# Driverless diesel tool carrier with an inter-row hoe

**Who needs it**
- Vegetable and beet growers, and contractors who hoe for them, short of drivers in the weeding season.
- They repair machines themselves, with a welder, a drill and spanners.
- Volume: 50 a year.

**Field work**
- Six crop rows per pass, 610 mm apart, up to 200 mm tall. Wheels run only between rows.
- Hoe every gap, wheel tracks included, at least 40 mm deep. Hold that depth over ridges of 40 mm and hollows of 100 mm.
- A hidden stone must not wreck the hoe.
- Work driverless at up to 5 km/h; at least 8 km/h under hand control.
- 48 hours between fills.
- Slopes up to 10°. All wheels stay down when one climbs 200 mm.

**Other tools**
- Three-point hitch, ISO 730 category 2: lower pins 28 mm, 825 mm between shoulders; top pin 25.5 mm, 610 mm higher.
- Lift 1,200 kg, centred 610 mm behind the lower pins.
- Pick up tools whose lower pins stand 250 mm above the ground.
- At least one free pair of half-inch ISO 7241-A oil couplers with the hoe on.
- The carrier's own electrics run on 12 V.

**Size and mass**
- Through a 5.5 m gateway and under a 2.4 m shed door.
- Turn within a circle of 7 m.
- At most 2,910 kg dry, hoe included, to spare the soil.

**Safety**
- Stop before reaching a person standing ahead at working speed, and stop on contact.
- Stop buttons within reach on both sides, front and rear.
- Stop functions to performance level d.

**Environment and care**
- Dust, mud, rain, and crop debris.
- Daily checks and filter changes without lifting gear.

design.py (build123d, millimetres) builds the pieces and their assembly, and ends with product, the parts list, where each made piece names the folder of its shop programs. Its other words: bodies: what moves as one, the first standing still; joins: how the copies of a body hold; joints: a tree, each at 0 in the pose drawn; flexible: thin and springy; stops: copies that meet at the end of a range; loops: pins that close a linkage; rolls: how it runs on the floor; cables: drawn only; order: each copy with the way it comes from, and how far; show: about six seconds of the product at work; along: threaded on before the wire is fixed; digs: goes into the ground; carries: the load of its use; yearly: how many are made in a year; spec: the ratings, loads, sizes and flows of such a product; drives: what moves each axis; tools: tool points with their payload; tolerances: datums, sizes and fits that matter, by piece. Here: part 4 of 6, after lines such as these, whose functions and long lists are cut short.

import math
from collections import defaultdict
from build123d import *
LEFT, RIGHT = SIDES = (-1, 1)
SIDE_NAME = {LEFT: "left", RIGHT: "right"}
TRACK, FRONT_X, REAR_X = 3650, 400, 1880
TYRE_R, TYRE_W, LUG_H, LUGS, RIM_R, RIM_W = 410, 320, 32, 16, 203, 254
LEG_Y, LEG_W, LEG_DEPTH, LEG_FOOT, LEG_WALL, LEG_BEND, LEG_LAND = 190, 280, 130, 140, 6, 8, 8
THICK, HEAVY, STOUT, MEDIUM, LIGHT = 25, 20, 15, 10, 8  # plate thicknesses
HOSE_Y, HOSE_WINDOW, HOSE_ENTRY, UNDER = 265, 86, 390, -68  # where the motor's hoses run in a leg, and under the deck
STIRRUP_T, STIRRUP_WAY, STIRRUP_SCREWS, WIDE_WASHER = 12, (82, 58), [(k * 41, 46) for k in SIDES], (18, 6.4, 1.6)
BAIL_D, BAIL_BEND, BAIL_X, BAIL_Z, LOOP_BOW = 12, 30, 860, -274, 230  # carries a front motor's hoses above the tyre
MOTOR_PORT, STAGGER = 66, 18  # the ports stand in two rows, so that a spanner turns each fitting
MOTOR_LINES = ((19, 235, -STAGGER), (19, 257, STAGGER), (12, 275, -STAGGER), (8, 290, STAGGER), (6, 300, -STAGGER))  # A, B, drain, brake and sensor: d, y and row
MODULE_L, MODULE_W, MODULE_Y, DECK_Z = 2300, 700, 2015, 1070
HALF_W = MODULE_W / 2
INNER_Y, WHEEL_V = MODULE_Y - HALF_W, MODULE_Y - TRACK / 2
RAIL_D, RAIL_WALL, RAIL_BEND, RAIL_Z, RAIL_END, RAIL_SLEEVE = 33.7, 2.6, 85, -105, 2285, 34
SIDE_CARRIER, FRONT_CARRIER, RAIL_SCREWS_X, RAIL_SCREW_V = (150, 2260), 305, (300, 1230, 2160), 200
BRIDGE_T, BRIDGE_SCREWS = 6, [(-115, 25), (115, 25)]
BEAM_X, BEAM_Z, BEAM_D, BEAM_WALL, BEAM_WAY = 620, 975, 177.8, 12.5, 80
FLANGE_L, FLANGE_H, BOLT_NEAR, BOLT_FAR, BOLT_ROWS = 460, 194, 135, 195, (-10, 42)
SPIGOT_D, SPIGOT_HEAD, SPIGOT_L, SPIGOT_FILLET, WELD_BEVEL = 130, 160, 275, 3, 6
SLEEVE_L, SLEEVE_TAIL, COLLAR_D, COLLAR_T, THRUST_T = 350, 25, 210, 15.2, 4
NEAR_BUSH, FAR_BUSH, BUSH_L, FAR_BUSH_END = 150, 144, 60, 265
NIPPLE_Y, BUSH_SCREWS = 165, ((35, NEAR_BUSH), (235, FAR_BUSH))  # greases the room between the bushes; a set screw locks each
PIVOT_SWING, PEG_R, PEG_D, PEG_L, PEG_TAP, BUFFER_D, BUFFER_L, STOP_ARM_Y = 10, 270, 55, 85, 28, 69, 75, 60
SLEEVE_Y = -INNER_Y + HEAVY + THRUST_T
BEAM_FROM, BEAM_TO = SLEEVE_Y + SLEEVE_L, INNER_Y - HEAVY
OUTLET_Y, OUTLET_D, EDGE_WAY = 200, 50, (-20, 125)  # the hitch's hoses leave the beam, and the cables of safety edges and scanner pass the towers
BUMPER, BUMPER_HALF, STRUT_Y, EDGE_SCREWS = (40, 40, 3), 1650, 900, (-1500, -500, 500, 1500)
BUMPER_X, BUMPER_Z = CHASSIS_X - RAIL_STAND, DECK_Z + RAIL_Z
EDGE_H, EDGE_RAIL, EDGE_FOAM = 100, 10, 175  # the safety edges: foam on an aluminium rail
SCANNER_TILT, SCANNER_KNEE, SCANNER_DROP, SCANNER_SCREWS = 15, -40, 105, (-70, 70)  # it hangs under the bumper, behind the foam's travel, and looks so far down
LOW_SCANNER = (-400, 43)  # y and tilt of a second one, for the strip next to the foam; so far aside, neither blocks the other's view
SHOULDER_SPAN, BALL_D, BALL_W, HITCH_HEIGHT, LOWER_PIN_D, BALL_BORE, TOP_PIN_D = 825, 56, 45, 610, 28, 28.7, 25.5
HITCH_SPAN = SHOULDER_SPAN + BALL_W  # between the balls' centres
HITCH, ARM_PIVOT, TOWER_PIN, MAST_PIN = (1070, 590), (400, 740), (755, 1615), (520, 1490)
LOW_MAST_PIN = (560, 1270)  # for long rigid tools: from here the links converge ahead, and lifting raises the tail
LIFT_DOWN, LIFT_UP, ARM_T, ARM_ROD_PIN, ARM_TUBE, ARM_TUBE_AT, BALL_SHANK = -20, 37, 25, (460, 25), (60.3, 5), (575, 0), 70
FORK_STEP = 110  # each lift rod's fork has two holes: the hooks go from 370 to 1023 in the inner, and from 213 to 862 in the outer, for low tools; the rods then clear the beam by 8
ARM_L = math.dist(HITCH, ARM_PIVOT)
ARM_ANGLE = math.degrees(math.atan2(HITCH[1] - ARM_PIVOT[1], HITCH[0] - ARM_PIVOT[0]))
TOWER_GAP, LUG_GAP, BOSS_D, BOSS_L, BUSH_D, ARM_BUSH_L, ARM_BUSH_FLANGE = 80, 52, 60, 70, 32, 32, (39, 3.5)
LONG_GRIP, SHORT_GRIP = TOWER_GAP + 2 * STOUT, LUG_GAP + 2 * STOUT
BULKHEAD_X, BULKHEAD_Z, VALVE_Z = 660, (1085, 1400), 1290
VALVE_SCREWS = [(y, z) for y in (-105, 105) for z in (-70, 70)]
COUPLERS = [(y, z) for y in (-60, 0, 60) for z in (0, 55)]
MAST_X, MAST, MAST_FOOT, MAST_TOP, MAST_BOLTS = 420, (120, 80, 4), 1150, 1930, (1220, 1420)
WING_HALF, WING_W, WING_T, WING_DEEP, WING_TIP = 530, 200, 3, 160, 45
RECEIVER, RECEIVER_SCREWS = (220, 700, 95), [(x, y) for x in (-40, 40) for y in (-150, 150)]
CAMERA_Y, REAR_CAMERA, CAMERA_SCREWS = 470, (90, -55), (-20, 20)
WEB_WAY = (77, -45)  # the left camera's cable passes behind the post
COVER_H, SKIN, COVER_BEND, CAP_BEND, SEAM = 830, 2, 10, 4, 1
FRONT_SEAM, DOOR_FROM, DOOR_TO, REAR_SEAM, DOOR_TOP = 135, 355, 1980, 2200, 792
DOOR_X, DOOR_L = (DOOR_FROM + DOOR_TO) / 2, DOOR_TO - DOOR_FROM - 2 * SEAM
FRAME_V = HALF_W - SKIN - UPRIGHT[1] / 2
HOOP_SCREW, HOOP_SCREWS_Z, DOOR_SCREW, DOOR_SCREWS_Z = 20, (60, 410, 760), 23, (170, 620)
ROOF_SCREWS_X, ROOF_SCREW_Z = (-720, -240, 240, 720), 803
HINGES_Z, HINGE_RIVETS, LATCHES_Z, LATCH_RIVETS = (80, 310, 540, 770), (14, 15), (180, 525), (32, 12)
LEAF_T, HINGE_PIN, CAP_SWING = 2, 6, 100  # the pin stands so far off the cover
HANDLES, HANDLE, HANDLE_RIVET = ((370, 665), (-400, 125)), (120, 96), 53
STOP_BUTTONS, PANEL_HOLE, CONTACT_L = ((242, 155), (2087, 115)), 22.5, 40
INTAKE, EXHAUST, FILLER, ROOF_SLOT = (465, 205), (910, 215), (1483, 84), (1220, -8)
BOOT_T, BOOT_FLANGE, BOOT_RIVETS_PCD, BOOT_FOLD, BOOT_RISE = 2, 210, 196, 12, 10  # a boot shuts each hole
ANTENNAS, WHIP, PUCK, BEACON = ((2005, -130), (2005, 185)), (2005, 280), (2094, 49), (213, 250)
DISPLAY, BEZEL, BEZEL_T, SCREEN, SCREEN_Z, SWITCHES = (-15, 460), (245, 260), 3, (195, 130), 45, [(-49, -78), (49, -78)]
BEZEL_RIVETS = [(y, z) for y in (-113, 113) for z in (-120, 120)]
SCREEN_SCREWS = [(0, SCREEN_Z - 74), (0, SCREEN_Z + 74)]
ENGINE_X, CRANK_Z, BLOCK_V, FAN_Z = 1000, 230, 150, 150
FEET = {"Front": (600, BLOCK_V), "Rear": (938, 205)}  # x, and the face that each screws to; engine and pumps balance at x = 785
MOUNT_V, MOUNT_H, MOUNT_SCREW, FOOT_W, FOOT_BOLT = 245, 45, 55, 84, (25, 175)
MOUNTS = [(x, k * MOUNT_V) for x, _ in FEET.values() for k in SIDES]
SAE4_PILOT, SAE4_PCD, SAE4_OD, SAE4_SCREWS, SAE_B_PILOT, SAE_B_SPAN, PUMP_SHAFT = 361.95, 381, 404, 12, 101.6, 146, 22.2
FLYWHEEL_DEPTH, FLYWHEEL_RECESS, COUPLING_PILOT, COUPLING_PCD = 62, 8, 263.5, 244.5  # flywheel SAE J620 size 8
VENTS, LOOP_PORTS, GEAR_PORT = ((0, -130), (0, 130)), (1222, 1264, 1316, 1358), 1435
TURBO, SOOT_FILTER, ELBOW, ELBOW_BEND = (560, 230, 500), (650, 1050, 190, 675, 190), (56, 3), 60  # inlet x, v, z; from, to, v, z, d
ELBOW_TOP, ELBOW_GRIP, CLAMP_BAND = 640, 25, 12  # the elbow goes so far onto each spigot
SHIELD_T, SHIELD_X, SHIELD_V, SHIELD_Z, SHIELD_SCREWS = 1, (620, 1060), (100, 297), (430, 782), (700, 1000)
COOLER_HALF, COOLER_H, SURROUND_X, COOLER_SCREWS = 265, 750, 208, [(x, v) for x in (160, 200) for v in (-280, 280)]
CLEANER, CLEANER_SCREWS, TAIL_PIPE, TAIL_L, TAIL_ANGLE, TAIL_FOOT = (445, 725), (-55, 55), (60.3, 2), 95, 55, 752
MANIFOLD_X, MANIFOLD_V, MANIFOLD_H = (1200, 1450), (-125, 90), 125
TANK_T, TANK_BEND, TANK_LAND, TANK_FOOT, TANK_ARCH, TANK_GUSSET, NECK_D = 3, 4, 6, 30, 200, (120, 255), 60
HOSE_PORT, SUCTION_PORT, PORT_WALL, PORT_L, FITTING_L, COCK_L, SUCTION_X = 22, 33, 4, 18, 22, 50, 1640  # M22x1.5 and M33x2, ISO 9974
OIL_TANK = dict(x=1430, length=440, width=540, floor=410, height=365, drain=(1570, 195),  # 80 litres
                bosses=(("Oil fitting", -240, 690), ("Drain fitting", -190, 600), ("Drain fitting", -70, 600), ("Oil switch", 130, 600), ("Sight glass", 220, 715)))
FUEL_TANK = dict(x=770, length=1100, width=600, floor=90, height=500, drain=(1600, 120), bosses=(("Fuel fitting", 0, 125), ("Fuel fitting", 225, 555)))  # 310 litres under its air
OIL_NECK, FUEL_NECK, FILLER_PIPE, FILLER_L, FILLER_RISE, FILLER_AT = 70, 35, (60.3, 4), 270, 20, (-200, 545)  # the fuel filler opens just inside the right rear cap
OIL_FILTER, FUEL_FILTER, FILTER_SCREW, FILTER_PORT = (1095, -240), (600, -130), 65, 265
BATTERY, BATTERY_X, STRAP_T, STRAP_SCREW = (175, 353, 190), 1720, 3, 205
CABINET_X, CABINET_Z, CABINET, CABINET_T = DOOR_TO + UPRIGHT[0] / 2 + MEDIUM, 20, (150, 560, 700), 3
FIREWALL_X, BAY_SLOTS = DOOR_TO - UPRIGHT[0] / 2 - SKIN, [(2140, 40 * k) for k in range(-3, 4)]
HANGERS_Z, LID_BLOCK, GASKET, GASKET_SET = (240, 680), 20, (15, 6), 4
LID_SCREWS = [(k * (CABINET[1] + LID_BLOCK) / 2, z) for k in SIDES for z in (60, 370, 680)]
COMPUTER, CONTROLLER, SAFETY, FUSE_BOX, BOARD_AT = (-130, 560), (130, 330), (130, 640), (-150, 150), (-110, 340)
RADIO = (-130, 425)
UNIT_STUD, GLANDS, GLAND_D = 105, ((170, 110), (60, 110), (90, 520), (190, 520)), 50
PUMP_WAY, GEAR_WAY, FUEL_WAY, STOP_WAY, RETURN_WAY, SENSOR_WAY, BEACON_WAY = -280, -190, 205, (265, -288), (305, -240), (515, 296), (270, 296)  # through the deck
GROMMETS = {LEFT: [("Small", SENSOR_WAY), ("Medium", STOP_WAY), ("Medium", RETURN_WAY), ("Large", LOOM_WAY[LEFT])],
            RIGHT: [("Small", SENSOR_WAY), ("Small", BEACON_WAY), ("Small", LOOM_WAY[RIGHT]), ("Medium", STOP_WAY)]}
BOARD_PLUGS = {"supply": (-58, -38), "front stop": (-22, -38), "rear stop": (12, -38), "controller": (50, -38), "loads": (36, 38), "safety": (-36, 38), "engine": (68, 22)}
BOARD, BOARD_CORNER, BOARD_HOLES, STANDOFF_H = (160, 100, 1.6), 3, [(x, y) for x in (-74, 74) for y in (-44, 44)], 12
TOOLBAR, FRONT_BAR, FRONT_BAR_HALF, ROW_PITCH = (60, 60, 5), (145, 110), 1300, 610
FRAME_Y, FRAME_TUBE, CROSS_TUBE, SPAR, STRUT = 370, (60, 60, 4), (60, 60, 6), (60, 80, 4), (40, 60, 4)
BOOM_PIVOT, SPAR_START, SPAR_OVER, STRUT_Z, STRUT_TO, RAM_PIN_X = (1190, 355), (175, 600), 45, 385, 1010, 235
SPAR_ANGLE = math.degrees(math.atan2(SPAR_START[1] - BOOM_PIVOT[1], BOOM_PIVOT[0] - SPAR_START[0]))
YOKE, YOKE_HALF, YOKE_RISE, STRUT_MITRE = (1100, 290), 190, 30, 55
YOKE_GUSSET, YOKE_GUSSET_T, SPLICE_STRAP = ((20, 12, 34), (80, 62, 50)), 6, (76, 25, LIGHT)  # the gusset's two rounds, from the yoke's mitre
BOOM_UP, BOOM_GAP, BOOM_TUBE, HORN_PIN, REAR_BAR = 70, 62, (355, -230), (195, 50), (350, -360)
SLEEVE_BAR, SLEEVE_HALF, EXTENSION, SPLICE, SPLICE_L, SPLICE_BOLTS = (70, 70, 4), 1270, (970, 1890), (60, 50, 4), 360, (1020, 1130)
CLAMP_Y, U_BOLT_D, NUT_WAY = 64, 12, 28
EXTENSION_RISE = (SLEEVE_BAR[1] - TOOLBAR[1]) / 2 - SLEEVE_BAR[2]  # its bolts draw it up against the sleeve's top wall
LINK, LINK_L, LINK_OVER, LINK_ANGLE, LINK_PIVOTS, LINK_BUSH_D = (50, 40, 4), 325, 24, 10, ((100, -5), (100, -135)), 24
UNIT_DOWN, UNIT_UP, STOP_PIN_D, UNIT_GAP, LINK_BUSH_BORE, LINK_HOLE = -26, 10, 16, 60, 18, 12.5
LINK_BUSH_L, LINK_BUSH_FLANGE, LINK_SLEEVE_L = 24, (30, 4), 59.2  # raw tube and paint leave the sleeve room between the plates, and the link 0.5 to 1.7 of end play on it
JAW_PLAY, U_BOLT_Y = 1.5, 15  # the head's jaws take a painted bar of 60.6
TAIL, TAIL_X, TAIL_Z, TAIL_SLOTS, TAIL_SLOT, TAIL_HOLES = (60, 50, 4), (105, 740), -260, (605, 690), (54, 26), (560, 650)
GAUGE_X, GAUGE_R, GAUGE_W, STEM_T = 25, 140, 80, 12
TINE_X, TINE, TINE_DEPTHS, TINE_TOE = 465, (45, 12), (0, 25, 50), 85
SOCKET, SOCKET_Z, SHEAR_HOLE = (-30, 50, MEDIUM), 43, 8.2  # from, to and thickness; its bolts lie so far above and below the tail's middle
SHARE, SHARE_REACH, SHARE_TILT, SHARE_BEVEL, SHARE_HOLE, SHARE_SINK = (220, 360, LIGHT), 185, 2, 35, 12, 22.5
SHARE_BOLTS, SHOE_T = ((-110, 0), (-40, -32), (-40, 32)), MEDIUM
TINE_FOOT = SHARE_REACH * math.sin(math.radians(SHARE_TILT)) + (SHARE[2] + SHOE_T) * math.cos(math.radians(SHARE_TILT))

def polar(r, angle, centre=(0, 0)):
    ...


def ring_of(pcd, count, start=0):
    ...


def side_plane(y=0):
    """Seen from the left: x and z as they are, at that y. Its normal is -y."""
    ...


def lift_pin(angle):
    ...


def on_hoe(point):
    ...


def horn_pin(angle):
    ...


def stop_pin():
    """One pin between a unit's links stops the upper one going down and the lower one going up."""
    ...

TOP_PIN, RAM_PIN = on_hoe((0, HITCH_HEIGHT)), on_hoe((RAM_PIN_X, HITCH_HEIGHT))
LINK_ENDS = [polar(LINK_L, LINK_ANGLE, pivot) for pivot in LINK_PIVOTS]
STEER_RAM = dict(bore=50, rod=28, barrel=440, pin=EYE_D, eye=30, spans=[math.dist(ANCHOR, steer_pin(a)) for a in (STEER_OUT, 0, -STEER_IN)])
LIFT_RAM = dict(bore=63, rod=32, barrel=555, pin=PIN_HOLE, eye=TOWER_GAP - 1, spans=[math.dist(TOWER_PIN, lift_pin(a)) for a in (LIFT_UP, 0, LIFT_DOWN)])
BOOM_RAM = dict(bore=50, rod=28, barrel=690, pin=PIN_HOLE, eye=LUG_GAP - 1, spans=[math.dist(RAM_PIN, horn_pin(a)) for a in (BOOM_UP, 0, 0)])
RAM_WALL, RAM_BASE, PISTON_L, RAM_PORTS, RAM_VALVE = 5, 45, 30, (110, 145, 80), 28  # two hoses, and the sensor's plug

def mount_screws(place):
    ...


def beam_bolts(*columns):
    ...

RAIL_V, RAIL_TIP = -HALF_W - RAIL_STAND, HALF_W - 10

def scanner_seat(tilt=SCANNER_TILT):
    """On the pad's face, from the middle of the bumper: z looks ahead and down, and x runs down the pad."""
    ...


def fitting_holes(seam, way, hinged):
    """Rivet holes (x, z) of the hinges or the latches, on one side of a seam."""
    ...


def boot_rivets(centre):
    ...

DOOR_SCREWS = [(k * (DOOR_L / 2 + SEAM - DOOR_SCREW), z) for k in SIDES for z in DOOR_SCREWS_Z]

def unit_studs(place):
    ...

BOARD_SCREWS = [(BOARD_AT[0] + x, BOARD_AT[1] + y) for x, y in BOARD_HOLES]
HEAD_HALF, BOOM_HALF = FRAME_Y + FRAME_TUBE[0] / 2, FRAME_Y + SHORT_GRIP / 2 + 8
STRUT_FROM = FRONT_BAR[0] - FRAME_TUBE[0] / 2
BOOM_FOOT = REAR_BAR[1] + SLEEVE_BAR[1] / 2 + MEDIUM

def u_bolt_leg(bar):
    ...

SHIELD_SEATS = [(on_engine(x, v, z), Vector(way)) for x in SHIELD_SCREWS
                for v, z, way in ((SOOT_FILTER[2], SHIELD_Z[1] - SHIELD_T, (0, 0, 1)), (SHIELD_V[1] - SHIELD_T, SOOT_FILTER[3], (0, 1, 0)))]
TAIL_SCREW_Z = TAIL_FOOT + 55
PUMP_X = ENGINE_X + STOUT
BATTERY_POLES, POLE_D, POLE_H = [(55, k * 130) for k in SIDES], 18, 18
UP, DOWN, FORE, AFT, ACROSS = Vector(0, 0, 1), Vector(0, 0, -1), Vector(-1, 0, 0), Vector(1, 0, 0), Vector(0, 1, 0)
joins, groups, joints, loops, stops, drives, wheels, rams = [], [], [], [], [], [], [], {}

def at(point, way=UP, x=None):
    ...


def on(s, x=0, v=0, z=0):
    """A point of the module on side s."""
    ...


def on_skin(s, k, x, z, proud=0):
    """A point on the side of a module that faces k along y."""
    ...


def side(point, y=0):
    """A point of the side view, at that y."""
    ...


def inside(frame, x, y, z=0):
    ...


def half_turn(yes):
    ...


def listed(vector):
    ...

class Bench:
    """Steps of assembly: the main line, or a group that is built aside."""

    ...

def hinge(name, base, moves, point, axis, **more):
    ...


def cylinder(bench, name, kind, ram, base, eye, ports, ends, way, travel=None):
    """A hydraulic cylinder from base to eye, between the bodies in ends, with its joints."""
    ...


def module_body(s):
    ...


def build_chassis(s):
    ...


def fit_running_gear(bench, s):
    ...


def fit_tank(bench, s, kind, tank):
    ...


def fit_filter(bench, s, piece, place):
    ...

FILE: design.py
def fit_engine(bench):
    group, s = Bench("power unit", bench.body), LEFT
    crank = lambda x: at(on(s, x, 0, CRANK_Z), AFT, ACROSS)
    group.put("Engine", Pos(on(s, ENGINE_X, 0, CRANK_Z)))
    group.put("Coupling", flywheel := crank(ENGINE_X - FLYWHEEL_DEPTH), AFT, 70)
    group.screw("ISO4762", 10, 25, [inside(flywheel, y, z, 10) for y, z in ring_of(COUPLING_PCD, 6)], AFT)
    group.put("Pump plate", plate := at(on(s, ENGINE_X, 0, CRANK_Z), FORE, ACROSS), AFT, 30)
    group.screw("ISO4017", 10, 30, [inside(plate, y, z, -STOUT) for y, z in ring_of(SAE4_PCD, SAE4_SCREWS, 15)], AFT)
    group.put("Pumps", Pos(on(s, PUMP_X, 0, CRANK_Z)), AFT, 60)
    group.screw("ISO4762", 12, 30, [on(s, PUMP_X + 14, k * SAE_B_SPAN / 2, CRANK_Z) for k in SIDES], AFT)
    group.put("Heat shield", Pos(on(s)), UP, 120)
    for seat, way in SHIELD_SEATS:
        group.screw("ISO7380", 6, 12, [on(s, ENGINE_X, 0, CRANK_Z) + seat + way * SHIELD_T], way)
    for end, (x, face) in FEET.items():
        for k in SIDES:
            group.put(f"{end} engine foot", Pos(on(s, x, k * MOUNT_V, MOUNT_H)) * half_turn(k < 0), ACROSS * k, 30)
            group.screw("ISO4017", 12, 30, [on(s, x + j * FOOT_BOLT[0], k * (face + MEDIUM), FOOT_BOLT[1]) for j in SIDES], ACROSS * k)
            group.put("Engine mount", Pos(on(s, x, k * MOUNT_V)), DOWN, 20)
            group.screw("ISO4017", 12, 30, [on(s, x, k * MOUNT_V, MOUNT_H + MEDIUM)], UP)
    bench.mount(group, [AFT * 100, UP * (COVER_H + 20)])
    bench.screw("ISO4017", 8, 12, [on(s, x, v, 4) for mount in MOUNTS for x, v in mount_screws(mount)], UP)
    bench.put("Cooler", Pos(on(s)), FORE, 200)
    bench.screw("ISO4017", 8, 16, [on(s, x, v, 6) for x, v in COOLER_SCREWS], UP)
    intake = Bench("intake", bench.body)
    elbow = intake.put("Intake elbow", Pos(on(s)))
    for mouth, way in ((on(s, *TURBO), AFT), (on(s, CLEANER[0], TURBO[1], ELBOW_TOP), UP)):
        intake.put("Hose clamp", at(mouth - way * ELBOW_GRIP / 2, way, ACROSS), way, ELBOW_GRIP, [elbow], "clamp")
    bench.mount(intake, FORE, ELBOW_GRIP + 5)
    bench.put("Air cleaner", Pos(on(s)), UP, 220)
    bench.screw("ISO4017", 8, 20, [on(s, CLEANER[0] + 110, v, CRANK_Z + 406) for v in CLEANER_SCREWS], UP)
    bench.put("Battery tray", Pos(on(s, BATTERY_X)), UP, 30)
    battery = bench.put("Battery", Pos(on(s, BATTERY_X, 0, STRAP_T)), UP, 40)
    bench.put("Terminal fuse", Pos(on(s, BATTERY_X + BATTERY_POLES[0][0], BATTERY_POLES[0][1], STRAP_T + BATTERY[2])), UP, 25, [battery], "clamp")
    bench.put("Battery strap", Pos(on(s, BATTERY_X, 0, STRAP_T)), UP, BATTERY[2] + 25)
    bench.screw("ISO4017", 8, 16, [on(s, BATTERY_X, k * STRAP_SCREW, 2 * STRAP_T) for k in SIDES], UP)


def fit_cabinet(bench):
    group = Bench("cabinet", bench.body)
    wall = lambda spot, x=CABINET_T: on(LEFT, CABINET_X + x, *spot)
    cabinet = group.put("Cabinet", Pos(on(LEFT, CABINET_X)))
    for z, way in ((CABINET_Z, DOWN), (CABINET_Z + CABINET[2] - CABINET_T, UP)):
        group.put("Cabinet end", Pos(wall((0, z), 0)), way, 20, [cabinet])
    rim = CABINET[0] + GASKET_SET
    for z in HANGERS_Z:
        group.put("Cabinet hanger", Pos(wall((0, z), 0)), FORE, 20, [cabinet])
    for spot in LID_SCREWS:
        group.put("Lid block", at(wall(spot, rim), AFT, ACROSS), AFT, 30, [cabinet])
    for spot in BOARD_SCREWS:
        group.put("Standoff", at(wall(spot, 0), AFT), FORE, 15, [cabinet], "press")
    group.put("Stop board", at(wall(BOARD_AT, STANDOFF_H), AFT, ACROSS), AFT, CABINET[0])
    group.screw("ISO7045", 3, 6, [wall(spot, STANDOFF_H + BOARD[2]) for spot in BOARD_SCREWS], AFT)
    for piece, place in (("Navigation computer", COMPUTER), ("Valve controller", CONTROLLER), ("Safety controller", SAFETY), ("Fuse box", FUSE_BOX), ("Radio receiver", RADIO)):
        for spot in unit_studs(place):
            group.put("Stud", at(wall(spot, 0), AFT), FORE, 20, [cabinet], "press")
        group.put(piece, at(wall(place), AFT, ACROSS), AFT, CABINET[0])
        group.nut(5, [wall(spot, CABINET_T + 4) for spot in unit_studs(place)], AFT)
    for spot in GLANDS:
        group.put("Gland", at(wall(spot, 0), FORE), FORE, 20)
        group.put("Gland nut", at(wall(spot), AFT), AFT, 20)
    bench.mount(group, AFT, 300)
    bench.screw("ISO4017", 8, 25, [wall((k * FRAME_V, z), 0) for k in SIDES for z in HANGERS_Z], AFT)
    cover = Bench("cabinet lid", bench.body)
    lid = cover.put("Cabinet lid", place := Pos(wall((0, 0), rim)))
    cover.put("Gasket", place, FORE, 30, [lid], "glue")
    bench.mount(cover, AFT, 40)
    bench.screw("ISO7380", 6, 12, [wall(spot, rim + SKIN) for spot in LID_SCREWS], AFT)


def build_cap(s, front):
    name = f"{SIDE_NAME[s]} {'front' if front else 'rear'} cap"
    bench = Bench(name, name)
    bench.put(name.capitalize(), Pos(on(s, 0 if front else MODULE_L)))
    if s == LEFT and not front:
        face = lambda y, z, x=BEZEL_T: on(s, MODULE_L + x, DISPLAY[0] + y, DISPLAY[1] + z)
        bench.put("Bezel", Pos(face(0, 0, 0)), AFT, 20)
        bench.rivet(BEZEL_T + SKIN, [face(*spot) for spot in BEZEL_RIVETS], AFT)
        bench.put("Screen", at(face(0, SCREEN_Z, 0), AFT, ACROSS), FORE, 110)
        bench.screw("ISO7380", 5, 10, [face(*spot) for spot in SCREEN_SCREWS], AFT)
        for spot in SWITCHES:
            bench.button("Selector switch", face(*spot), AFT, BEZEL_T)
    return bench


def hang_cap(hoop, s, front):
    """Four hinges on one side of the hoop, and two latches on the other."""
    cap, (seam, toward, hinge_side) = build_cap(s, front), (FRONT_SEAM, FORE, -s) if front else (REAR_SEAM, AFT, s)
    hoop.mount(cap, toward, 30)
    pairs = []
    for k, pieces, levels in ((hinge_side, ("Hoop leaf", "Cap leaf"), HINGES_Z), (-hinge_side, ("Latch", "Latch keeper"), LATCHES_Z)):
        for z in levels:
            pair = hoop.unit([(piece, at(on_skin(s, k, seam, z), ACROSS * k, toward), body) for piece, body in zip(pieces, (hoop.body, cap.body))], ACROSS * k, 20)
        pairs.append(pair)
        for way, body in ((-toward.X, hoop.body), (toward.X, cap.body)):
            hoop.rivet(LEAF_T + SKIN, [on_skin(s, k, x, z, LEAF_T) for x, z in fitting_holes(seam, way, k == hinge_side)], ACROSS * k, body)
    leaves, latch = pairs
    hinge(cap.name, hoop.body, cap.body, on_skin(s, hinge_side, seam, COVER_H / 2, HINGE_PIN), toward.cross(ACROSS * hinge_side), range=[0, CAP_SWING], holds_by=latch)
    stops.extend({"joint": cap.name, "at": angle, "between": pair} for angle, pair in ((0, latch), (CAP_SWING, leaves)))


def build_hoop(s, front):
    name, outward = f"{SIDE_NAME[s]} {'front' if front else 'rear'} hoop", ACROSS * s
    bench, (x, z) = Bench(name, module_body(s)), STOP_BUTTONS[not front]
    hoop = bench.put(name.capitalize(), Pos(on(s)))
    if s == LEFT and front:
        bench.put("Cooler surround", Pos(on(s, SURROUND_X)), FORE, 100, [hoop])
    bench.put("Stop collar", at(panel := on(s, x, -HALF_W, z), outward), outward, 10)
    bench.button("Stop button", panel + outward * 2, outward, SKIN + 2)
    fittings = {(RIGHT, True): [("Beacon", BEACON)], (LEFT, False): [*(("Stub antenna", spot) for spot in ANTENNAS), ("Whip antenna", WHIP), ("Puck antenna", PUCK)]}
    for piece, spot in fittings.get((s, front), []):
        bench.put(piece, Pos(on(s, *spot, COVER_H)), UP, 20)
        bench.put("Panel nut", at(on(s, *spot, COVER_H - SKIN), DOWN), DOWN, 20)
    hang_cap(bench, s, front)
    return bench


def fit_covers(bench, s):
    for front, x in ((True, DOOR_FROM - HOOP_SCREW), (False, DOOR_TO + HOOP_SCREW)):
        bench.mount(build_hoop(s, front), UP, COVER_H + 20)
        for k in SIDES:
            bench.screw("ISO7380", 6, 16, [on_skin(s, k, x, z) for z in HOOP_SCREWS_Z], ACROSS * k)
    bench.put(f"{SIDE_NAME[s].title()} roof", Pos(on(s)), UP, 100)
    if s == LEFT:
        for pipe, spot in (("Intake", INTAKE), ("Exhaust", EXHAUST)):
            group, seat = Bench(f"{pipe.lower()} boot", bench.body), Pos(on(s, *spot, COVER_H))
            boot = group.put(f"{pipe} boot", seat)
            group.put(f"{pipe} boot clamp", seat * Pos(0, 0, -CLAMP_BAND / 2 - 1), DOWN, CLAMP_BAND + 2, [boot], "clamp")
            bench.mount(group, UP, 50)
            bench.rivet(BOOT_T + SKIN, [on(s, x, v, COVER_H + BOOT_T) for x, v in boot_rivets(spot)], UP)
        elbow, riser = Bench("tail pipe", bench.body), Pos(on(s, *EXHAUST, TAIL_FOOT)) * Rot(0, 0, 215)
        first = elbow.put("Tail pipe", riser)
        elbow.put("Tail pipe", riser * Pos(0, 0, TAIL_L) * Rot(0, TAIL_ANGLE, 0) * Pos(0, 0, TAIL_L) * Rot(180, 0, 0), UP, 30, [first])
        bench.mount(elbow, UP, 100)
        bench.screw("ISO4026", 8, 12, [on(s, EXHAUST[0] + TAIL_PIPE[0] / 2 + 12, EXHAUST[1], TAIL_SCREW_Z)], AFT, path=[AFT * 200, DOWN * 100, ACROSS * 300])
        bowl, _ = bench.unit([(piece, Pos(on(s, *INTAKE, COVER_H)), bench.body) for piece in ("Precleaner bowl", "Precleaner cap")], UP, 40)
        joins.append([bowl, "Air cleaner-1", "clamp"])  # by its band clamp, which isn't drawn
        bench.put("Filler cap", Pos(on(s, *FILLER, OIL_TANK["floor"] + OIL_TANK["height"] + TANK_T + OIL_NECK)), UP, 20)
    for k in SIDES:
        way = ACROSS * k
        bench.screw("ISO7380", 6, 16, [on_skin(s, k, DOOR_X + x, ROOF_SCREW_Z) for x in ROOF_SCREWS_X], way)
        door, frame = Bench(f"{SIDE_NAME[s]} {'outer' if k == s else 'inner'} door", bench.body), Pos(on_skin(s, k, DOOR_X, 0)) * half_turn(k > 0)
        door.put("Door", frame)
        for x, z in HANDLES:
            door.put("Handle", frame * Pos(x, 0, z) * Location(side_plane()), way, 20)
            door.rivet(LEAF_T + SKIN, [inside(frame, x + j * HANDLE_RIVET, -LEAF_T, z) for j in SIDES], way)
        bench.mount(door, way, 40)
        bench.screw("ISO7380", 8, 20, [inside(frame, x, 0, z) for x, z in DOOR_SCREWS], way)
    group = Bench(f"{SIDE_NAME[s]} rail", bench.body)
    rail = group.put("Guard rail", Pos(on(s, z=RAIL_Z)) * Rot(180 * (s == RIGHT), 0, 0))
    fixings = (([on(s, x, RAIL_V, RAIL_Z) for x in RAIL_SCREWS_X], ACROSS * s), ([on(s, BUMPER_X, k * RAIL_SCREW_V, RAIL_Z) for k in SIDES], FORE))
    for spots, way in fixings:
        for spot in spots:
            group.put("Rail sleeve", at(spot, way), way, RAIL_SLEEVE + 2, [rail])
    for end, way in (((RAIL_END, RAIL_V), AFT), ((BUMPER_X, RAIL_TIP), ACROSS * -s)):
        group.put("Rail plug", at(on(s, *end, RAIL_Z), way), way, 20, [rail], "press")
    bench.mount(group, (FORE + ACROSS * s).normalized(), 60)
    (along, outward), (across, _) = fixings
    bench.screw("ISO7380", 8, 50, [spot + outward * RAIL_SLEEVE / 2 for spot in along], outward)
    edge = Pos(on(s, BUMPER_X - RAIL_SLEEVE / 2, 0, RAIL_Z)) * Rot(180 * (s == RIGHT), 0, 0)
    bench.unit([(piece, edge, bench.body) for piece in ("Module edge rail", "Module edge")], FORE, 30)
    bench.screw("ISO4762", 8, 60, [spot + FORE * (RAIL_SLEEVE / 2 + EDGE_RAIL) for spot in across], FORE, travel=EDGE_FOAM + 65)


def on_beam(y, x=0, z=0):
    return Vector(BEAM_X + x, y, BEAM_Z + z)


def build_module(s):
    bench = Bench(f"{SIDE_NAME[s]} side", module_body(s))
    bench.mount(build_chassis(s))
    for size, spot in GROMMETS[s]:
        bench.put(f"{size} grommet", Pos(on(s, *spot)), UP, 20)
    fit_running_gear(bench, s)
    if s == LEFT:
        bench.put("Firewall grommet", at(on(s, FIREWALL_X, *GLANDS[1]), FORE), FORE, 20)
        fit_engine(bench)
        fit_filter(bench, s, "Oil filter", OIL_FILTER)
        fit_tank(bench, s, "Oil", OIL_TANK)
        fit_cabinet(bench)
    else:
        fit_tank(bench, s, "Fuel", FUEL_TANK)
        fit_filter(bench, s, "Fuel filter", FUEL_FILTER)
    fit_covers(bench, s)
    if s == LEFT:
        group, face = Bench("pivot bracket", bench.body), HEAVY - INNER_Y
        bracket = group.put("Pivot bracket", Pos(on_beam(-INNER_Y)))
        group.put("Pivot spigot", at(on_beam(face), ACROSS), ACROSS, 30, [bracket])
        peg = group.put("Stop peg", at(on_beam(face, PEG_R), ACROSS), ACROSS, 20, [bracket])
        bench.mount(group, ACROSS, 30)
        bench.screw("ISO4017", 20, 50, [on_beam(face, x, z) for x, z in beam_bolts(BOLT_FAR)], ACROSS)
        bench.put("Stop buffer", at(on_beam(face + PEG_L, PEG_R), -ACROSS), ACROSS, BUFFER_L + 5, [peg], "press")
        bench.end_washer(on_beam(face + PEG_L, PEG_R), ACROSS)
        bench.put("Thrust washer", at(on_beam(face), ACROSS), ACROSS, SPIGOT_L + 5)
    return bench

def build_beam():
    bench = Bench("beam", "frame")
    tube = bench.put("Beam", Pos(on_beam(0)))
    slid = lambda piece, y: bench.put(piece, Pos(on_beam(y)), ACROSS * math.copysign(1, y), INNER_Y - abs(y), [tube])
    stand = (TOWER_GAP + STOUT) / 2
    masts = []
    for s in SIDES:
        cheek = Bench(f"{SIDE_NAME[s]} mast plate", "frame")
        masts.append(plate := cheek.put("Mast plate", Pos(on_beam(s * stand))))
        for point in (MAST_PIN, LOW_MAST_PIN):
            cheek.put("Mast boss", at(side(point, s * TOWER_GAP / 2), ACROSS * -s), ACROSS * -s, 20, [plate])
        bench.mount(cheek, ACROSS * s, INNER_Y + 20)
        joins.append([plate, tube, "weld"])
    towers = [slid("Tower plate", s * HITCH_SPAN / 2 + k * s * stand) for k in SIDES for s in SIDES]
    bench.put("Bulkhead", Pos(BULKHEAD_X, OUTLET_Y, VALVE_Z), UP, 500, [masts[1], towers[1]])
    for point in (MAST_PIN, LOW_MAST_PIN):
        bench.collar(masts[0], side(point), LONG_GRIP, ACROSS)
    for s, tower in zip(SIDES, towers):
        for point in (ARM_PIVOT, TOWER_PIN):
            bench.collar(tower, side(point, s * HITCH_SPAN / 2), LONG_GRIP, ACROSS * s, cross=FORE)
    struts = [slid("Bumper strut", s * STRUT_Y) for s in SIDES]
    bumper = bench.put("Bumper", front := Pos(BUMPER_X, 0, BUMPER_Z), FORE, 50, struts)
    bench.put("Scanner pad", front, AFT, 20, [bumper])
    bench.put("Low scanner pad", low := Pos(BUMPER_X, LOW_SCANNER[0], BUMPER_Z), AFT, 20, [bumper])
    bench.put("Beam flange", Pos(on_beam(INNER_Y)), ACROSS, 30, [tube])
    end = Bench("beam end", "frame")
    sleeve = end.put("Pivot sleeve", seat := at(on_beam(SLEEVE_Y), ACROSS, UP))
    end.put("Stop arm", Pos(on_beam(SLEEVE_Y + STOP_ARM_Y)), ACROSS, SLEEVE_L, [sleeve])
    bench.mount(end, -ACROSS, 40)
    joins.append([sleeve, tube, "weld"])
    bench.put("Far pivot bush", seat * Pos(0, 0, FAR_BUSH_END - BUSH_L), -ACROSS, FAR_BUSH_END + 5, [sleeve], "press")
    bench.put("Near pivot bush", seat, -ACROSS, BUSH_L + 5, [sleeve], "press")
    bench.screw("ISO4026", 8, 12, [on_beam(SLEEVE_Y + y, 0, d / 2 + 12) for y, d in BUSH_SCREWS], UP, travel=20)
    bench.put("Grease nipple", Pos(on_beam(SLEEVE_Y + NIPPLE_Y, 0, BEAM_D / 2)), UP, 20)
    bench.put("Beam grommet", at(on_beam(OUTLET_Y, -BEAM_D / 2), FORE), FORE, 30)
    for scanner in (front * scanner_seat(), low * scanner_seat(LOW_SCANNER[1])):
        bench.put("Laser scanner", scanner, ahead := Plane(scanner).z_dir, 60)
        bench.screw("ISO7380", 6, 12, [inside(scanner, x, 0, 5) for x in SCANNER_SCREWS], ahead)
    bench.unit([(piece, Pos(BUMPER_X - BUMPER[0] / 2, 0, BUMPER_Z), "frame") for piece in ("Edge rail", "Safety edge")], FORE, 20)
    bench.screw("ISO4762", 6, 12, [Vector(BUMPER_X - BUMPER[0] / 2 + BUMPER[2], y, BUMPER_Z) for y in EDGE_SCREWS], AFT, travel=60)
    return bench


def join_modules(line):
    line.mount(build_module(RIGHT))
    line.mount(build_beam(), -ACROSS, 50)
    line.screw("ISO4017", 20, 50, [on_beam(BEAM_TO, x, z) for x, z in beam_bolts(BOLT_NEAR, BOLT_FAR)], -ACROSS)
    line.mount(build_module(LEFT), -ACROSS, SPIGOT_L + 20)
    body, y = module_body(LEFT), HEAVY - INNER_Y
    for piece, t in (("Keeper spacer", HEAVY), ("Keeper liner", THRUST_T), ("Keeper", STOUT)):
        for k in SIDES:
            line.put(piece, Pos(on_beam(y + t / 2)) * half_turn(k < 0), [ACROSS * 30] * (t == HEAVY) + [AFT * k * 40, UP * 200], body=body)
        y += t
    line.screw("ISO4017", 20, 90, [on_beam(y, x, z) for x, z in beam_bolts(BOLT_NEAR)], ACROSS, body, 250)
    hinge("module pivot", "frame", body, on_beam(SLEEVE_Y), ACROSS, range=[-PIVOT_SWING, PIVOT_SWING], holds_by="load")
    stops.extend({"joint": "module pivot", "at": k * PIVOT_SWING, "between": ["Stop buffer-1", "Stop arm-1"]} for k in SIDES)


def fit_mast(line):
    mast = Bench("mast", "frame")
    post = mast.put("Mast post", Pos(MAST_X, 0, 0))
    for z in MAST_BOLTS:
        mast.put("Mast sleeve", at((MAST_X, 0, z), ACROSS), ACROSS, MAST[1] + 2, [post])
    top = mast.put("Mast wing", wing := Pos(MAST_X, 0, MAST_TOP), UP, WING_DEEP + 10, [post])
    for s in SIDES:
        mast.put("Mast web", wing * Pos(0, s * (MAST[1] + WING_T) / 2, 0), DOWN, WING_DEEP, [post, top])
    for s in SIDES:
        mast.put("Web grommet", wing * at(side(WEB_WAY, s * (MAST[1] / 2 + WING_T)), ACROSS * s), ACROSS * s, 15)
    line.mount(mast, UP, 450)  # the beam's two plates are welded with this post and a shim between them; the shim's play isn't drawn
    line.bolt(16, 140, LONG_GRIP, [Vector(MAST_X, -LONG_GRIP / 2, z) for z in MAST_BOLTS], -ACROSS)
    line.unit([("Receiver base", wing, "frame"), ("Receiver dome", wing, "frame")], UP, 30)
    line.screw("ISO4017", 8, 16, [inside(wing, x, y, -WING_T) for x, y in RECEIVER_SCREWS], DOWN)
    for s in SIDES:
        line.put("Camera", wing * at((0, s * CAMERA_Y, -WING_T), DOWN, AFT), DOWN, 60)
        line.screw("ISO7380", 6, 12, [inside(wing, x, s * CAMERA_Y) for x in CAMERA_SCREWS], UP)
    line.put("Camera", camera := wing * at((WING_W / 2, *REAR_CAMERA), AFT, ACROSS), AFT, 30)
    line.screw("ISO4017", 6, 12, [inside(camera, x, 0, -WING_T) for x in CAMERA_SCREWS], FORE, path=[FORE * 20, DOWN * WING_DEEP])


def fit_hitch(line):
    lift = Bench("lift frame", "lift frame")
    arm = lambda y: Pos(side(ARM_PIVOT, y)) * Rot(0, -ARM_ANGLE, 0)
    tube = lift.put("Arm tube", arm(0) * Pos(side(ARM_TUBE_AT)))
    bosses = []
    for s in SIDES:
        frame, way = arm(s * HITCH_SPAN / 2), ACROSS * s
        plate = lift.put("Lift arm", frame, way, 30, [tube])
        bosses.append((lift.put("Arm boss", at(frame.position + way * BOSS_L / 2, -way), way, 70, [plate]), plate, s))
        lift.put("Ball end", frame * Pos(ARM_L, 0, 0), way, 50, [plate])
    for boss, plate, s in bosses:
        y = s * HITCH_SPAN / 2
        for way in (ACROSS, -ACROSS):
            lift.put("Arm bush", at(side(ARM_PIVOT, y) + way * BOSS_L / 2, -way), way, ARM_BUSH_L, [boss], "press")
        lift.put("Rod bush", at(side(lift_pin(0), y + s * ARM_T / 2), ACROSS * -s), ACROSS * s, ARM_T + 5, [plate], "press")
    line.mount(lift, DOWN, 200)
    for s in SIDES:
        y, way = s * HITCH_SPAN / 2, ACROSS * s
        line.pin("Long pin", side(ARM_PIVOT, y), LONG_GRIP, way, cross=FORE)
        base, eye = side(TOWER_PIN, y), side(lift_pin(0), y)
        parts = cylinder(line, f"{SIDE_NAME[s]} lift", "Lift", LIFT_RAM, base, eye, AFT, ("frame", "lift frame"), [(base - eye).normalized() * (FORK_STEP + 130), AFT * 200])
        line.pin("Long pin", base, LONG_GRIP, way, cross=FORE)
        fork = Plane(rams[f"{SIDE_NAME[s]} lift"])
        line.pin("Short pin", eye, SHORT_GRIP, -fork.y_dir, f"{SIDE_NAME[s]} lift rod", -fork.z_dir, linch=True)
    hinge("hitch lift", "frame", "lift frame", side(ARM_PIVOT), -ACROSS, range=[LIFT_DOWN, LIFT_UP])
    drives.append({"joint": "hitch lift", "by": parts, "rated": 21000, "peak": 25400, "speed": 15, "brake": True})
    line.put("Top link", at(side(MAST_PIN), side((MAST_PIN[1] - TOP_PIN[1], TOP_PIN[0] - MAST_PIN[0])), side(TOP_PIN) - side(MAST_PIN)), AFT, 300, body="top link")
    line.pin("Mast pin", side(MAST_PIN), LONG_GRIP, -ACROSS, linch=True, near=True)
    hinge("top link swing", "frame", "top link", side(MAST_PIN), -ACROSS)
    valve = Pos(BULKHEAD_X, OUTLET_Y, VALVE_Z)
    line.put("Hitch valve", valve, UP, 300)
    line.screw("ISO4017", 8, 20, [inside(valve, LIGHT, y, z) for y, z in VALVE_SCREWS], AFT)
    for y, z in COUPLERS:
        line.unit([(piece, valve * at((0, y, z), AFT), "frame") for piece in ("Coupler", "Dust cap")[:2 if y > COUPLERS[0][0] else 1]], AFT, 30)


def build_hoe_frame():
    bench, origin = Bench("hoe frame", "hoe"), Pos(side(HITCH))
    place = lambda point, y=0: origin * Pos(side(point, y))
    bar = bench.put("Front toolbar", place(FRONT_BAR))
    stand = (LUG_GAP + STOUT) / 2
    for s in SIDES:
        inner, _ = [bench.put("Lower lug", place((0, 0), s * (HITCH_SPAN / 2 + k * stand)), DOWN, 130, [bar]) for k in SIDES]
        bench.collar(inner, side(HITCH, s * HITCH_SPAN / 2), SHORT_GRIP, ACROSS * s, "Lower collar")
    posts = {s: bench.put("Post", place((FRONT_BAR[0], FRONT_BAR[1] + TOOLBAR[1] / 2), s * FRAME_Y) * Rot(0, -90, 0), UP, 30, [bar]) for s in SIDES}
    top = Bench("head tube", "hoe")
    head = top.put("Head tube", place((FRONT_BAR[0], HITCH_HEIGHT)))
    _, lug = [top.put("Top lug", place((0, HITCH_HEIGHT), s * stand), ACROSS * s, HEAD_HALF, [head]) for s in SIDES]
    top.collar(lug, side(TOP_PIN), SHORT_GRIP, -ACROSS)
    top.collar(lug, side(RAM_PIN), SHORT_GRIP, -ACROSS)
    bench.mount(top, UP, 30)
    joins.extend([head, post, "weld"] for post in posts.values())
    spars = {s: bench.put("Spar", place(SPAR_START, s * FRAME_Y) * Rot(0, SPAR_ANGLE, 0), AFT, 30, [head, posts[s]]) for s in SIDES}
    horns = [bench.put("Yoke horn", place(YOKE, s * YOKE_HALF) * Rot(0, 0, 90 * s) * Rot(0, -YOKE_RISE, 0), ACROSS * -s, 30, [spars[s]]) for s in SIDES]
    yoke = bench.put("Yoke", place(YOKE, -YOKE_HALF) * Rot(0, 0, 90), DOWN, 100, horns)
    for s, horn in zip(SIDES, horns):
        bench.put("Yoke gusset", place((YOKE[0] + (FRAME_TUBE[0] + YOKE_GUSSET_T) / 2, YOKE[1]), s * YOKE_HALF) * half_turn(s < 0), AFT, 20, [yoke, horn])
        bench.put("Strut", place((STRUT_FROM, STRUT_Z), s * (HEAD_HALF + STRUT[0] / 2)), ACROSS * s, 30, [posts[s], spars[s]])
    for s in SIDES:
        bench.put("Spar bush", at(side(on_hoe(BOOM_PIVOT), s * (FRAME_Y + SPAR[0] / 2)), ACROSS * -s), ACROSS * s, 70, [spars[s]], "press")
    return bench


def fit_boom(hoe):
    boom, pivot = Bench("boom", "boom"), on_hoe(BOOM_PIVOT)
    place = lambda point, y=0: Pos(side(pivot, y) + side(point))
    tube = boom.put("Boom tube", place(BOOM_TUBE))
    for s in SIDES:
        horn = boom.put("Horn plate", place((0, 0), s * (LUG_GAP + STOUT) / 2), ACROSS * s, BOOM_HALF, [tube])
        plates = [boom.put("Boom plate", place((0, 0), s * (FRAME_Y + k * (BOOM_GAP + MEDIUM) / 2)), ACROSS * s, 120, [tube]) for k in SIDES]
        boom.put("Boom pad", place((REAR_BAR[0], BOOM_FOOT - MEDIUM), s * FRAME_Y), DOWN, 30, plates)
        boom.collar(plates[0], side(pivot, s * FRAME_Y), SHORT_GRIP, ACROSS * s)
    boom.collar(horn, side(horn_pin(0)), SHORT_GRIP, -ACROSS)
    hoe.mount(boom, AFT, 150)
    for s in SIDES:
        hoe.pin("Short pin", side(pivot, s * FRAME_Y), SHORT_GRIP, ACROSS * s, "boom")
    base, eye = side(RAM_PIN), side(horn_pin(0))
    parts = cylinder(hoe, "boom", "Boom", BOOM_RAM, base, eye, UP, ("hoe", "boom"), (eye - base).cross(ACROSS).normalized(), 150)
    hoe.pin("Short pin", base, SHORT_GRIP, -ACROSS)
    hoe.pin("Short pin", eye, SHORT_GRIP, -ACROSS, "boom")
    hinge("boom lift", "hoe", "boom", side(pivot), -ACROSS, range=[0, BOOM_UP])
    drives.append({"joint": "boom lift", "by": parts, "rated": 2000, "peak": 2350, "speed": 20, "brake": True})  # pulling at 180 and 210 bar, on its shortest lever
    bar, top = Bench("rear toolbar", "boom"), (SLEEVE_BAR[1] + SPLICE[1]) / 2
    middle = bar.put("Rear toolbar", centre := place(REAR_BAR))

    def sleeved(s, piece, sleeve, z):
        group, frame = Bench(f"{SIDE_NAME[s]} {piece.lower()}", "boom"), centre * half_turn(s < 0) * Pos(0, 0, z)
        tube = group.put(piece, frame)
        for y in SPLICE_BOLTS:
            group.put(sleeve, frame * Pos(0, y, 0), UP, TOOLBAR[1] + 2, [tube])
        return group, tube

    for s in SIDES:
        group, splice = sleeved(s, "Splice block", "Splice sleeve", top)
        group.put("Splice strap", centre * Pos(0, s * sum(SPLICE_BOLTS) / 2, top + SPLICE[1] / 2), UP, 20, [splice])
        bar.mount(group, UP, 30)
        joins.append([splice, middle, "weld"])
    for s in SIDES:
        bar.mount(sleeved(s, "Toolbar extension", "Extension sleeve", EXTENSION_RISE)[0], ACROSS * s, SLEEVE_HALF - EXTENSION[0] + 10)
        bar.bolt(12, 130, SPLICE[1] + SLEEVE_BAR[2] + TOOLBAR[1], [inside(centre, 0, s * y, top + SPLICE[1] / 2) for y in SPLICE_BOLTS], UP)
    hoe.mount(bar, DOWN, 50)
    for y in (s * FRAME_Y + k * CLAMP_Y for s in SIDES for k in SIDES):
        hoe.put("Large U bolt", centre * Pos(0, y, 0) * Rot(180, 0, 0), DOWN, 110, body="boom")
        hoe.nut(12, [inside(centre, k * u_bolt_leg(SLEEVE_BAR), y, SLEEVE_BAR[1] / 2 + MEDIUM) for k in SIDES], UP, "boom", 24)


def fit_unit(hoe, number, bar, y, base):
    name, end = f"unit {number}", "Front" if base == "hoe" else "Rear"
    bench, origin, stand = Bench(name, base), Pos(side(bar, y)), (UNIT_GAP + LIGHT) / 2
    point = lambda spot, y=0: inside(origin, spot[0], y, spot[1])
    head = Bench(f"{name} head", base)
    pad = head.put("Head pad", origin * Pos(0, 0, -TOOLBAR[1] / 2))
    plates = [head.put("Head plate", origin * Pos(0, k * stand, 0), ACROSS * k, 20, [pad]) for k in SIDES]
    pin = head.put("Stop pin", at(point(stop_pin()), ACROSS), ACROSS, 90, plates)
    bench.mount(head)
    links, along = {}, side(polar(1, LINK_ANGLE))
    for which, pivot, far in zip(("upper", "lower"), LINK_PIVOTS, LINK_ENDS):
        link = Bench(f"{name} {which} link", f"{name} {which} link")
        links[which] = link.put("Link", Pos(point(pivot)) * Rot(0, -LINK_ANGLE, 0))
        for spot in (pivot, far):
            for k in SIDES:
                link.put("Link bush", at(point(spot, k * LINK[0] / 2), ACROSS * -k), ACROSS * k, LINK_BUSH_L, [links[which]], "press")
        for spot, body in ((pivot, base), (far, f"{name} carrier")):
            link.put("Link sleeve", at(point(spot, -LINK_SLEEVE_L / 2), ACROSS), -ACROSS, UNIT_GAP + 5, body=body)
        bench.mount(link, along, 180)
    bench.bolt(12, 90, UNIT_GAP + 2 * LIGHT, [point(spot, -stand - LIGHT / 2) for spot in LINK_PIVOTS], -ACROSS)
    carrier = Bench(f"{name} carrier", f"{name} carrier")
    tail = carrier.put("Tail", origin * Pos(0, 0, TAIL_Z))
    carrier.put("Tine socket", Pos(point((TINE_X, TAIL_Z))), DOWN, 100, [tail])
    for k in SIDES:
        carrier.put("Carrier plate", origin * Pos(0, k * stand, 0), ACROSS * k, 20, [tail])
    carrier.put(f"{end} stem", origin * Pos(0, TAIL[0] / 2, 0), ACROSS, 20, [tail])
    bench.mount(carrier, AFT, 120)
    bench.bolt(12, 90, UNIT_GAP + 2 * LIGHT, [point(spot, -stand - LIGHT / 2) for spot in LINK_ENDS], -ACROSS, carrier.body)
    hub = point((GAUGE_X, GAUGE_R - bar[1]), TAIL[0] / 2 - GAUGE_W / 2 - 2)
    bench.unit([("Gauge wheel", at(hub, ACROSS), f"{name} wheel"), ("Gauge sleeve", at(hub, ACROSS), carrier.body)], -ACROSS, 100)
    bench.bolt(16, 120, GAUGE_W + 4 + STEM_T, [hub - ACROSS * (GAUGE_W / 2 + 2)], -ACROSS, carrier.body)
    tool, foot = Bench(f"{name} tool", carrier.body), point((TINE_X, TINE_FOOT - bar[1]))
    sole = Pos(foot) * Rot(0, -SHARE_TILT, 0) * Pos(0, 0, -SHARE[2] - SHOE_T)
    tine = tool.put(f"{end} tine", Pos(foot))
    tool.put("Tine shoe", sole * Pos(0, 0, SHARE[2]), under := -Plane(sole).z_dir, 20, [tine])
    tool.put("Share", sole, under, 20)
    tool.screw("ISO10642", 10, 30, [inside(sole, *spot) for spot in SHARE_BOLTS], under)
    tool.nut(10, [inside(sole, *spot, SHARE[2] + SHOE_T) for spot in SHARE_BOLTS], -under, travel=15)
    bench.mount(tool, DOWN, 160)
    # The share is drawn on the floor; the tine's other holes set it 25 or 50 into the soil. The M8 is of class 8.8
    for d, length, z in ((12, 40, SOCKET_Z), (8, 35, -SOCKET_Z)):
        bench.bolt(d, length, TINE[1] + SOCKET[2], [point((TINE_X, TAIL_Z + z), -TINE[1] / 2)], -ACROSS, carrier.body)
    hoe.mount(bench, [DOWN * TOOLBAR[1], AFT * 150])
    for y in (-U_BOLT_Y, U_BOLT_Y):
        hoe.put("Small U bolt", origin * Pos(0, y, 0), UP, 100, body=base)
        hoe.nut(12, [point((k * u_bolt_leg(TOOLBAR), -TOOLBAR[1] / 2 - MEDIUM), y) for k in SIDES], DOWN, base, 24)
    hinge(f"{name} float", base, f"{name} upper link", point(LINK_PIVOTS[0]), -ACROSS, range=[UNIT_DOWN, UNIT_UP], holds_by="load")
    hinge(f"{name} knee", f"{name} upper link", carrier.body, point(LINK_ENDS[0]), -ACROSS)
    hinge(f"{name} guide", base, f"{name} lower link", point(LINK_PIVOTS[1]), -ACROSS)
    hinge(f"{name} wheel", carrier.body, f"{name} wheel", hub, -ACROSS)
    loops.append({"between": [f"{name} lower link", carrier.body], "at": listed(point(LINK_ENDS[1])), "axis": [0, 1, 0]})
    stops.extend({"joint": f"{name} float", "at": angle, "between": [links[which], pin]} for which, angle in (("upper", UNIT_DOWN), ("lower", UNIT_UP)))


def hitch_hoe(line):
    hoe = Bench("hoe", "hoe")
    hoe.mount(build_hoe_frame())
    fit_boom(hoe)
    rear = on_hoe((BOOM_PIVOT[0] + REAR_BAR[0], BOOM_PIVOT[1] + REAR_BAR[1] + EXTENSION_RISE))
    for number, row in enumerate(range(-3, 4), 1):
        bar, base = (rear, "boom") if abs(row) == 3 else (on_hoe(FRONT_BAR), "hoe")
        fit_unit(hoe, number, bar, row * ROW_PITCH, base)
    line.mount(hoe, AFT, 200)
    for s in SIDES:
        line.pin("Lower pin", side(HITCH, s * HITCH_SPAN / 2), SHORT_GRIP, ACROSS * s, "hoe", linch=True)
    line.pin("Top pin", side(TOP_PIN), SHORT_GRIP, -ACROSS, "hoe", linch=True)
    hinge("hoe tilt", "lift frame", "hoe", side(HITCH), -ACROSS)
    loops.append({"between": ["top link", "hoe"], "at": listed(side(TOP_PIN)), "axis": [0, 1, 0]})


line = Bench("line", "frame")
join_modules(line)
fit_mast(line)
fit_hitch(line)
hitch_hoe(line)


# ---------------------------------------------------------------- hoses and cables

# Hoses end in screwed fittings and cables in keyed plugs. Ties hold them every 300, and push-on trim lines each cut window; these are mostly not drawn
HOSE, WIRE, PLUS = "black rubber", "black plastic", "red plastic"
BEND, LOOP_D, LOOP_BEND = 3.5, 21, 100  # diameters; the pumps' loops are compact spiral hose DN12 for 420 bar, and bend no tighter than so
STEER_BEND, STEER_HOSES = 70, ((30, 80), (0, 100))  # a steering cylinder's hoses: their radius; each one's v at the manifold, and how far it bows out from its port
cables = []


def rounded(corners, r):
    """Points and directions along a run through corners, each turned at that radius."""
    ways = [(b - a).normalized() for a, b in zip(corners, corners[1:])]
    run = [(corners[0], ways[0])]
    for corner, before, after in zip(corners[1:], ways, ways[1:]):
        half = math.radians(before.get_angle(after)) / 2
        middle = corner + (after - before).normalized() * r * (1 / math.cos(half) - 1)
        run += [(corner - before * r * math.tan(half), before), (middle, (before + after).normalized()), (corner + after * r * math.tan(half), after)]
    return run + [(corners[-1], ways[-1])]


def cable(d, finish, *runs, bend=None):
    """Each run (body, corners) moves with its body; from one run to the next the line flexes."""
    bend = bend or (LOOP_BEND if d == LOOP_D else BEND * d)
    through = [[body, [round(c, 1) for c in point], listed(way)] for body, corners in runs for point, way in rounded(corners, bend)]
    cables.append({"d": d, "finish": finish, "through": through})


def run(s, *corners):
    return module_body(s), [on(s, *corner) for corner in corners]


def ram_port(name, ram, k, out=50):
    """The last stretch to one of a cylinder's ports."""
    face = ram["bore"] / 2 + RAM_WALL + RAM_VALVE
    return f"{name} barrel", [inside(rams[name], RAM_PORTS[k], 0, face + z) for z in (out, 0)]


def gland(k, v, z):
    """Just outside gland k, and the corner inside the cabinet, for a cable that lies so far off its middle."""
    return [(x, GLANDS[k][0] + v, GLANDS[k][1] + z) for x in (CABINET_X - 65, CABINET_X + 60)]


def to_controller(k, v, z):
    """From the controller's plugs out through a lower gland."""
    outside, corner = gland(k, v, z)
    return [(*corner[:2], CONTROLLER[1] - 110), corner, outside]


def board_plug(name):
    return CABINET_X + STANDOFF_H + BOARD[2] + 12, BOARD_AT[0] + BOARD_PLUGS[name][0], BOARD_AT[1] + BOARD_PLUGS[name][1]


def to_stop_board(k, v, z, name):
    """From a plug of the stop board out through a lower gland."""
    (outside, corner), x, plug = gland(k, v, z), CABINET_X + 120 - 15 * k, board_plug(name)
    return [plug, (x, *plug[1:]), (x, *corner[1:]), outside]


(M_FRONT, M_REAR), (M_OUTER, M_INNER) = MANIFOLD_X, MANIFOLD_V
LANE_V, BEAM_LEVEL = 250, BEAM_Z - DECK_Z
# Through the beam: d, and the place in its bore
TRUNK = {"A": (LOOP_D, -11, 1), "B": (LOOP_D, 11, 1), "P": (16, -8, -19), "T": (16, 10, -19), "drain": (12, 30, 8), "fuel": (10, -30, 1), "leak-off": (8, -24, -19),
         "right loom": (12, 30, -10), "hitch P": (16, -15.5, 22), "hitch T": (16, 1.5, 22), "mast loom": (12, 16.5, 22), "scanner": (7, -8, 34), "edges": (5, 9, 35)}
TRUNK_PORTS = {"P": 1225, "hitch P": 1225, "A": 1262, "T": 1302, "hitch T": 1302, "B": 1342, "drain": 1385, "right loom": 1425}  # x on a manifold; 40 apart, for a spanner
OUTLET = {"hitch P": (-12, -2), "hitch T": (3, -11), "mast loom": (14, 1), "scanner": (5, 10), "edges": (-5, 18)}  # y and z in the beam's grommet
SAG, RISER_X = 40, BEAM_X - 160  # the other lines sag so far in the beam, and pass under the outlet; what leaves by it rises in front of the beam


def lane(name, start=None):
    """Under the deck, from the manifold or from x = start, to the beam's mouth."""
    _, x, z = TRUNK[name]
    v, z = LANE_V + x, BEAM_LEVEL + z
    first = [(start, v, z)] if start else [(TRUNK_PORTS[name], M_INNER, z), (TRUNK_PORTS[name], v, z)]
    return first + [(BEAM_X + x, v, z), (BEAM_X + x, HALF_W + 20, z)]


def in_beam(name, *onward):
    """The run from the middle of the beam on; the 1.5 m before it takes the pivot's twist. What leaves by the outlet goes to the hitch valve's front, or onward."""
    _, x, z = TRUNK[name]
    if name in OUTLET:
        y, rise = OUTLET_Y + OUTLET[name][0], OUTLET[name][1]
        front, level = RISER_X + rise, onward[0][2] if onward else VALVE_Z - 75 - rise
        end = onward or [(BULKHEAD_X - 100, y, level)]
        return "frame", [on_beam(0, x, z), on_beam(40, x, z), on_beam(y, x, rise), Vector(front, y, BEAM_Z + rise), Vector(front, y, level), *map(Vector, end)]
    return "frame", [on_beam(0, x, z - SAG)] + run(RIGHT, *lane(name)[::-1])[1]


def lay_module(s):
    """Wheel motors and steering. The front motor's lines lie on the bail in a loop of 930, for a reach of 870 at full toe-in."""
    name = SIDE_NAME[s]
    for d, y, row in MOTOR_LINES:
        v, z, port, finish = WHEEL_V - y, UNDER + row, TYRE_R + MOTOR_PORT - 4 - DECK_Z, HOSE if d > 6 else WIRE
        entry, level, aside = TYRE_R + HOSE_ENTRY + row - DECK_Z, BAIL_Z + BAIL_D / 2 + 10 + STAGGER + row, HOSE_Y - y
        cable(d, finish, run(s, (M_REAR, v, z), (REAR_X + s * row, v, z), (REAR_X + s * row, v, port)))
        cable(d, finish, run(s, (M_FRONT, v, z), (1030 + row, v, z), (1010 + aside, v, level), (975 + aside, v + LOOP_BOW, level), (BAIL_X - 10, v + LOOP_BOW, level)),
              (f"{name} front leg", run(s, (FRONT_X + LEG_W / 2 + STIRRUP_T, v, entry), (FRONT_X + s * row, v, entry), (FRONT_X + s * row, v, port))[1]))
    for k, (v, bow) in enumerate(STEER_HOSES):  # untied between their fittings: the bow takes up the cylinder's swing
        barrel, (corner, port) = ram_port(f"{name} steering", STEER_RAM, k, bow)
        cable(12, HOSE, run(s, (M_FRONT, v, UNDER), (M_FRONT - FITTING_L, v, UNDER)), (barrel, [corner + AFT * STEER_BEND, corner, port]), bend=STEER_BEND)
    cable(5, WIRE, run(s, (FRONT_X, WHEEL_V, BRIDGE_T + 28), (FRONT_X, WHEEL_V, 60), (*SENSOR_WAY, 60), (*SENSOR_WAY, -45), (1395, SENSOR_WAY[1], -45), (1395, M_INNER, -45)))


def lay_power():
    """Pumps, tanks, cooler and filters, and what crosses the beam."""
    for x in LOOP_PORTS:  # left and right loop: 55 and more of straight hose at each fitting
        cable(LOOP_D, HOSE, run(LEFT, (x, -95, CRANK_Z), (x, PUMP_WAY, CRANK_Z), (x, PUMP_WAY, -65), (x, M_OUTER, -65)))
    # The gear pump's hose and the motors' drain end in swept elbows at the manifold
    cable(16, HOSE, run(LEFT, (GEAR_PORT, -55, CRANK_Z), (GEAR_PORT, GEAR_WAY, CRANK_Z), (GEAR_PORT, GEAR_WAY, -70), (GEAR_PORT, M_OUTER, -70)))
    foot = OIL_TANK["floor"] - PORT_L - COCK_L
    cable(42, HOSE, run(LEFT, (SUCTION_X, 0, foot), (SUCTION_X, 0, foot - 148), (PUMP_X + 470, 0, foot - 148)))
    (_, v, return_z), (_, *motors), (_, *pumps), *_ = OIL_TANK["bosses"]
    boss, filter_x = OIL_TANK["x"] - TANK_T - PORT_L - FITTING_L, OIL_FILTER[0]
    cable(22, HOSE, run(LEFT, (1395, M_OUTER, -108), (1395, v, -108), (*RETURN_WAY, -108), (*RETURN_WAY, 75), (220, v, 75)))  # back by cooler and filter
    cable(22, HOSE, run(LEFT, (220, v, 720), (300, v, 720), (300, v, 560), (970, v, 560), (970, v, FILTER_PORT), (filter_x - 40, v, FILTER_PORT)))
    cable(22, HOSE, run(LEFT, (filter_x + 40, v, FILTER_PORT), (1240, v, FILTER_PORT), (1240, v, return_z), (boss, v, return_z)))
    # The cases of motors and pumps drain straight to the tank, past neither cooler nor filter
    cable(16, HOSE, run(LEFT, (1392, M_OUTER, -62), (1392, GEAR_WAY, -62), (1392, GEAR_WAY, 340), (1310, motors[0], 460), (1310, *motors), (boss, *motors)))
    cable(16, HOSE, run(LEFT, (1320, pumps[0], CRANK_Z + 85), (1320, *pumps), (boss, *pumps)))
    for z, x, end in ((720, 335, CRANK_Z + 330), (60, 400, CRANK_Z - 30)):  # coolant
        cable(32, HOSE, run(LEFT, (220, -180, z), (x, -180, z), (x, -180, end)))
    for name in ("A", "B", "P", "T", "drain", "hitch P", "hitch T"):
        cable(TRUNK[name][0], HOSE, run(LEFT, *lane(name)), in_beam(name))
    (_, feed_v, feed_z), (_, back_v, back_z) = FUEL_TANK["bosses"]
    boss, (filter_x, filter_v) = FUEL_TANK["x"] - TANK_T - PORT_L - FITTING_L, FUEL_FILTER
    cable(10, HOSE, run(RIGHT, (boss, feed_v, feed_z), (690, feed_v, feed_z), (690, filter_v, FILTER_PORT), (filter_x + 40, filter_v, FILTER_PORT)))
    to_filter, to_tank = [(500, filter_v, FILTER_PORT), (filter_x - 40, filter_v, FILTER_PORT)], [(boss, back_v, back_z)]
    for name, (x, v, z), riser, rest in (("fuel", (1080, FUEL_WAY + 3, 380), 272, to_filter), ("leak-off", (1050, FUEL_WAY - 7, 355), back_v, to_tank)):
        d, across, level = TRUNK[name]
        mouth, level = BEAM_X + across, BEAM_LEVEL + level
        left = run(LEFT, (ENGINE_X - 130, 185, z), (x, v, z), (x, v, level), (mouth, v, level), (mouth, HALF_W + 20, level))
        cable(d, HOSE, left, ("frame", [on_beam(0, across, TRUNK[name][2] - SAG)] + run(RIGHT, (mouth, riser, level), (mouth, riser, rest[0][2]), *rest)[1]))
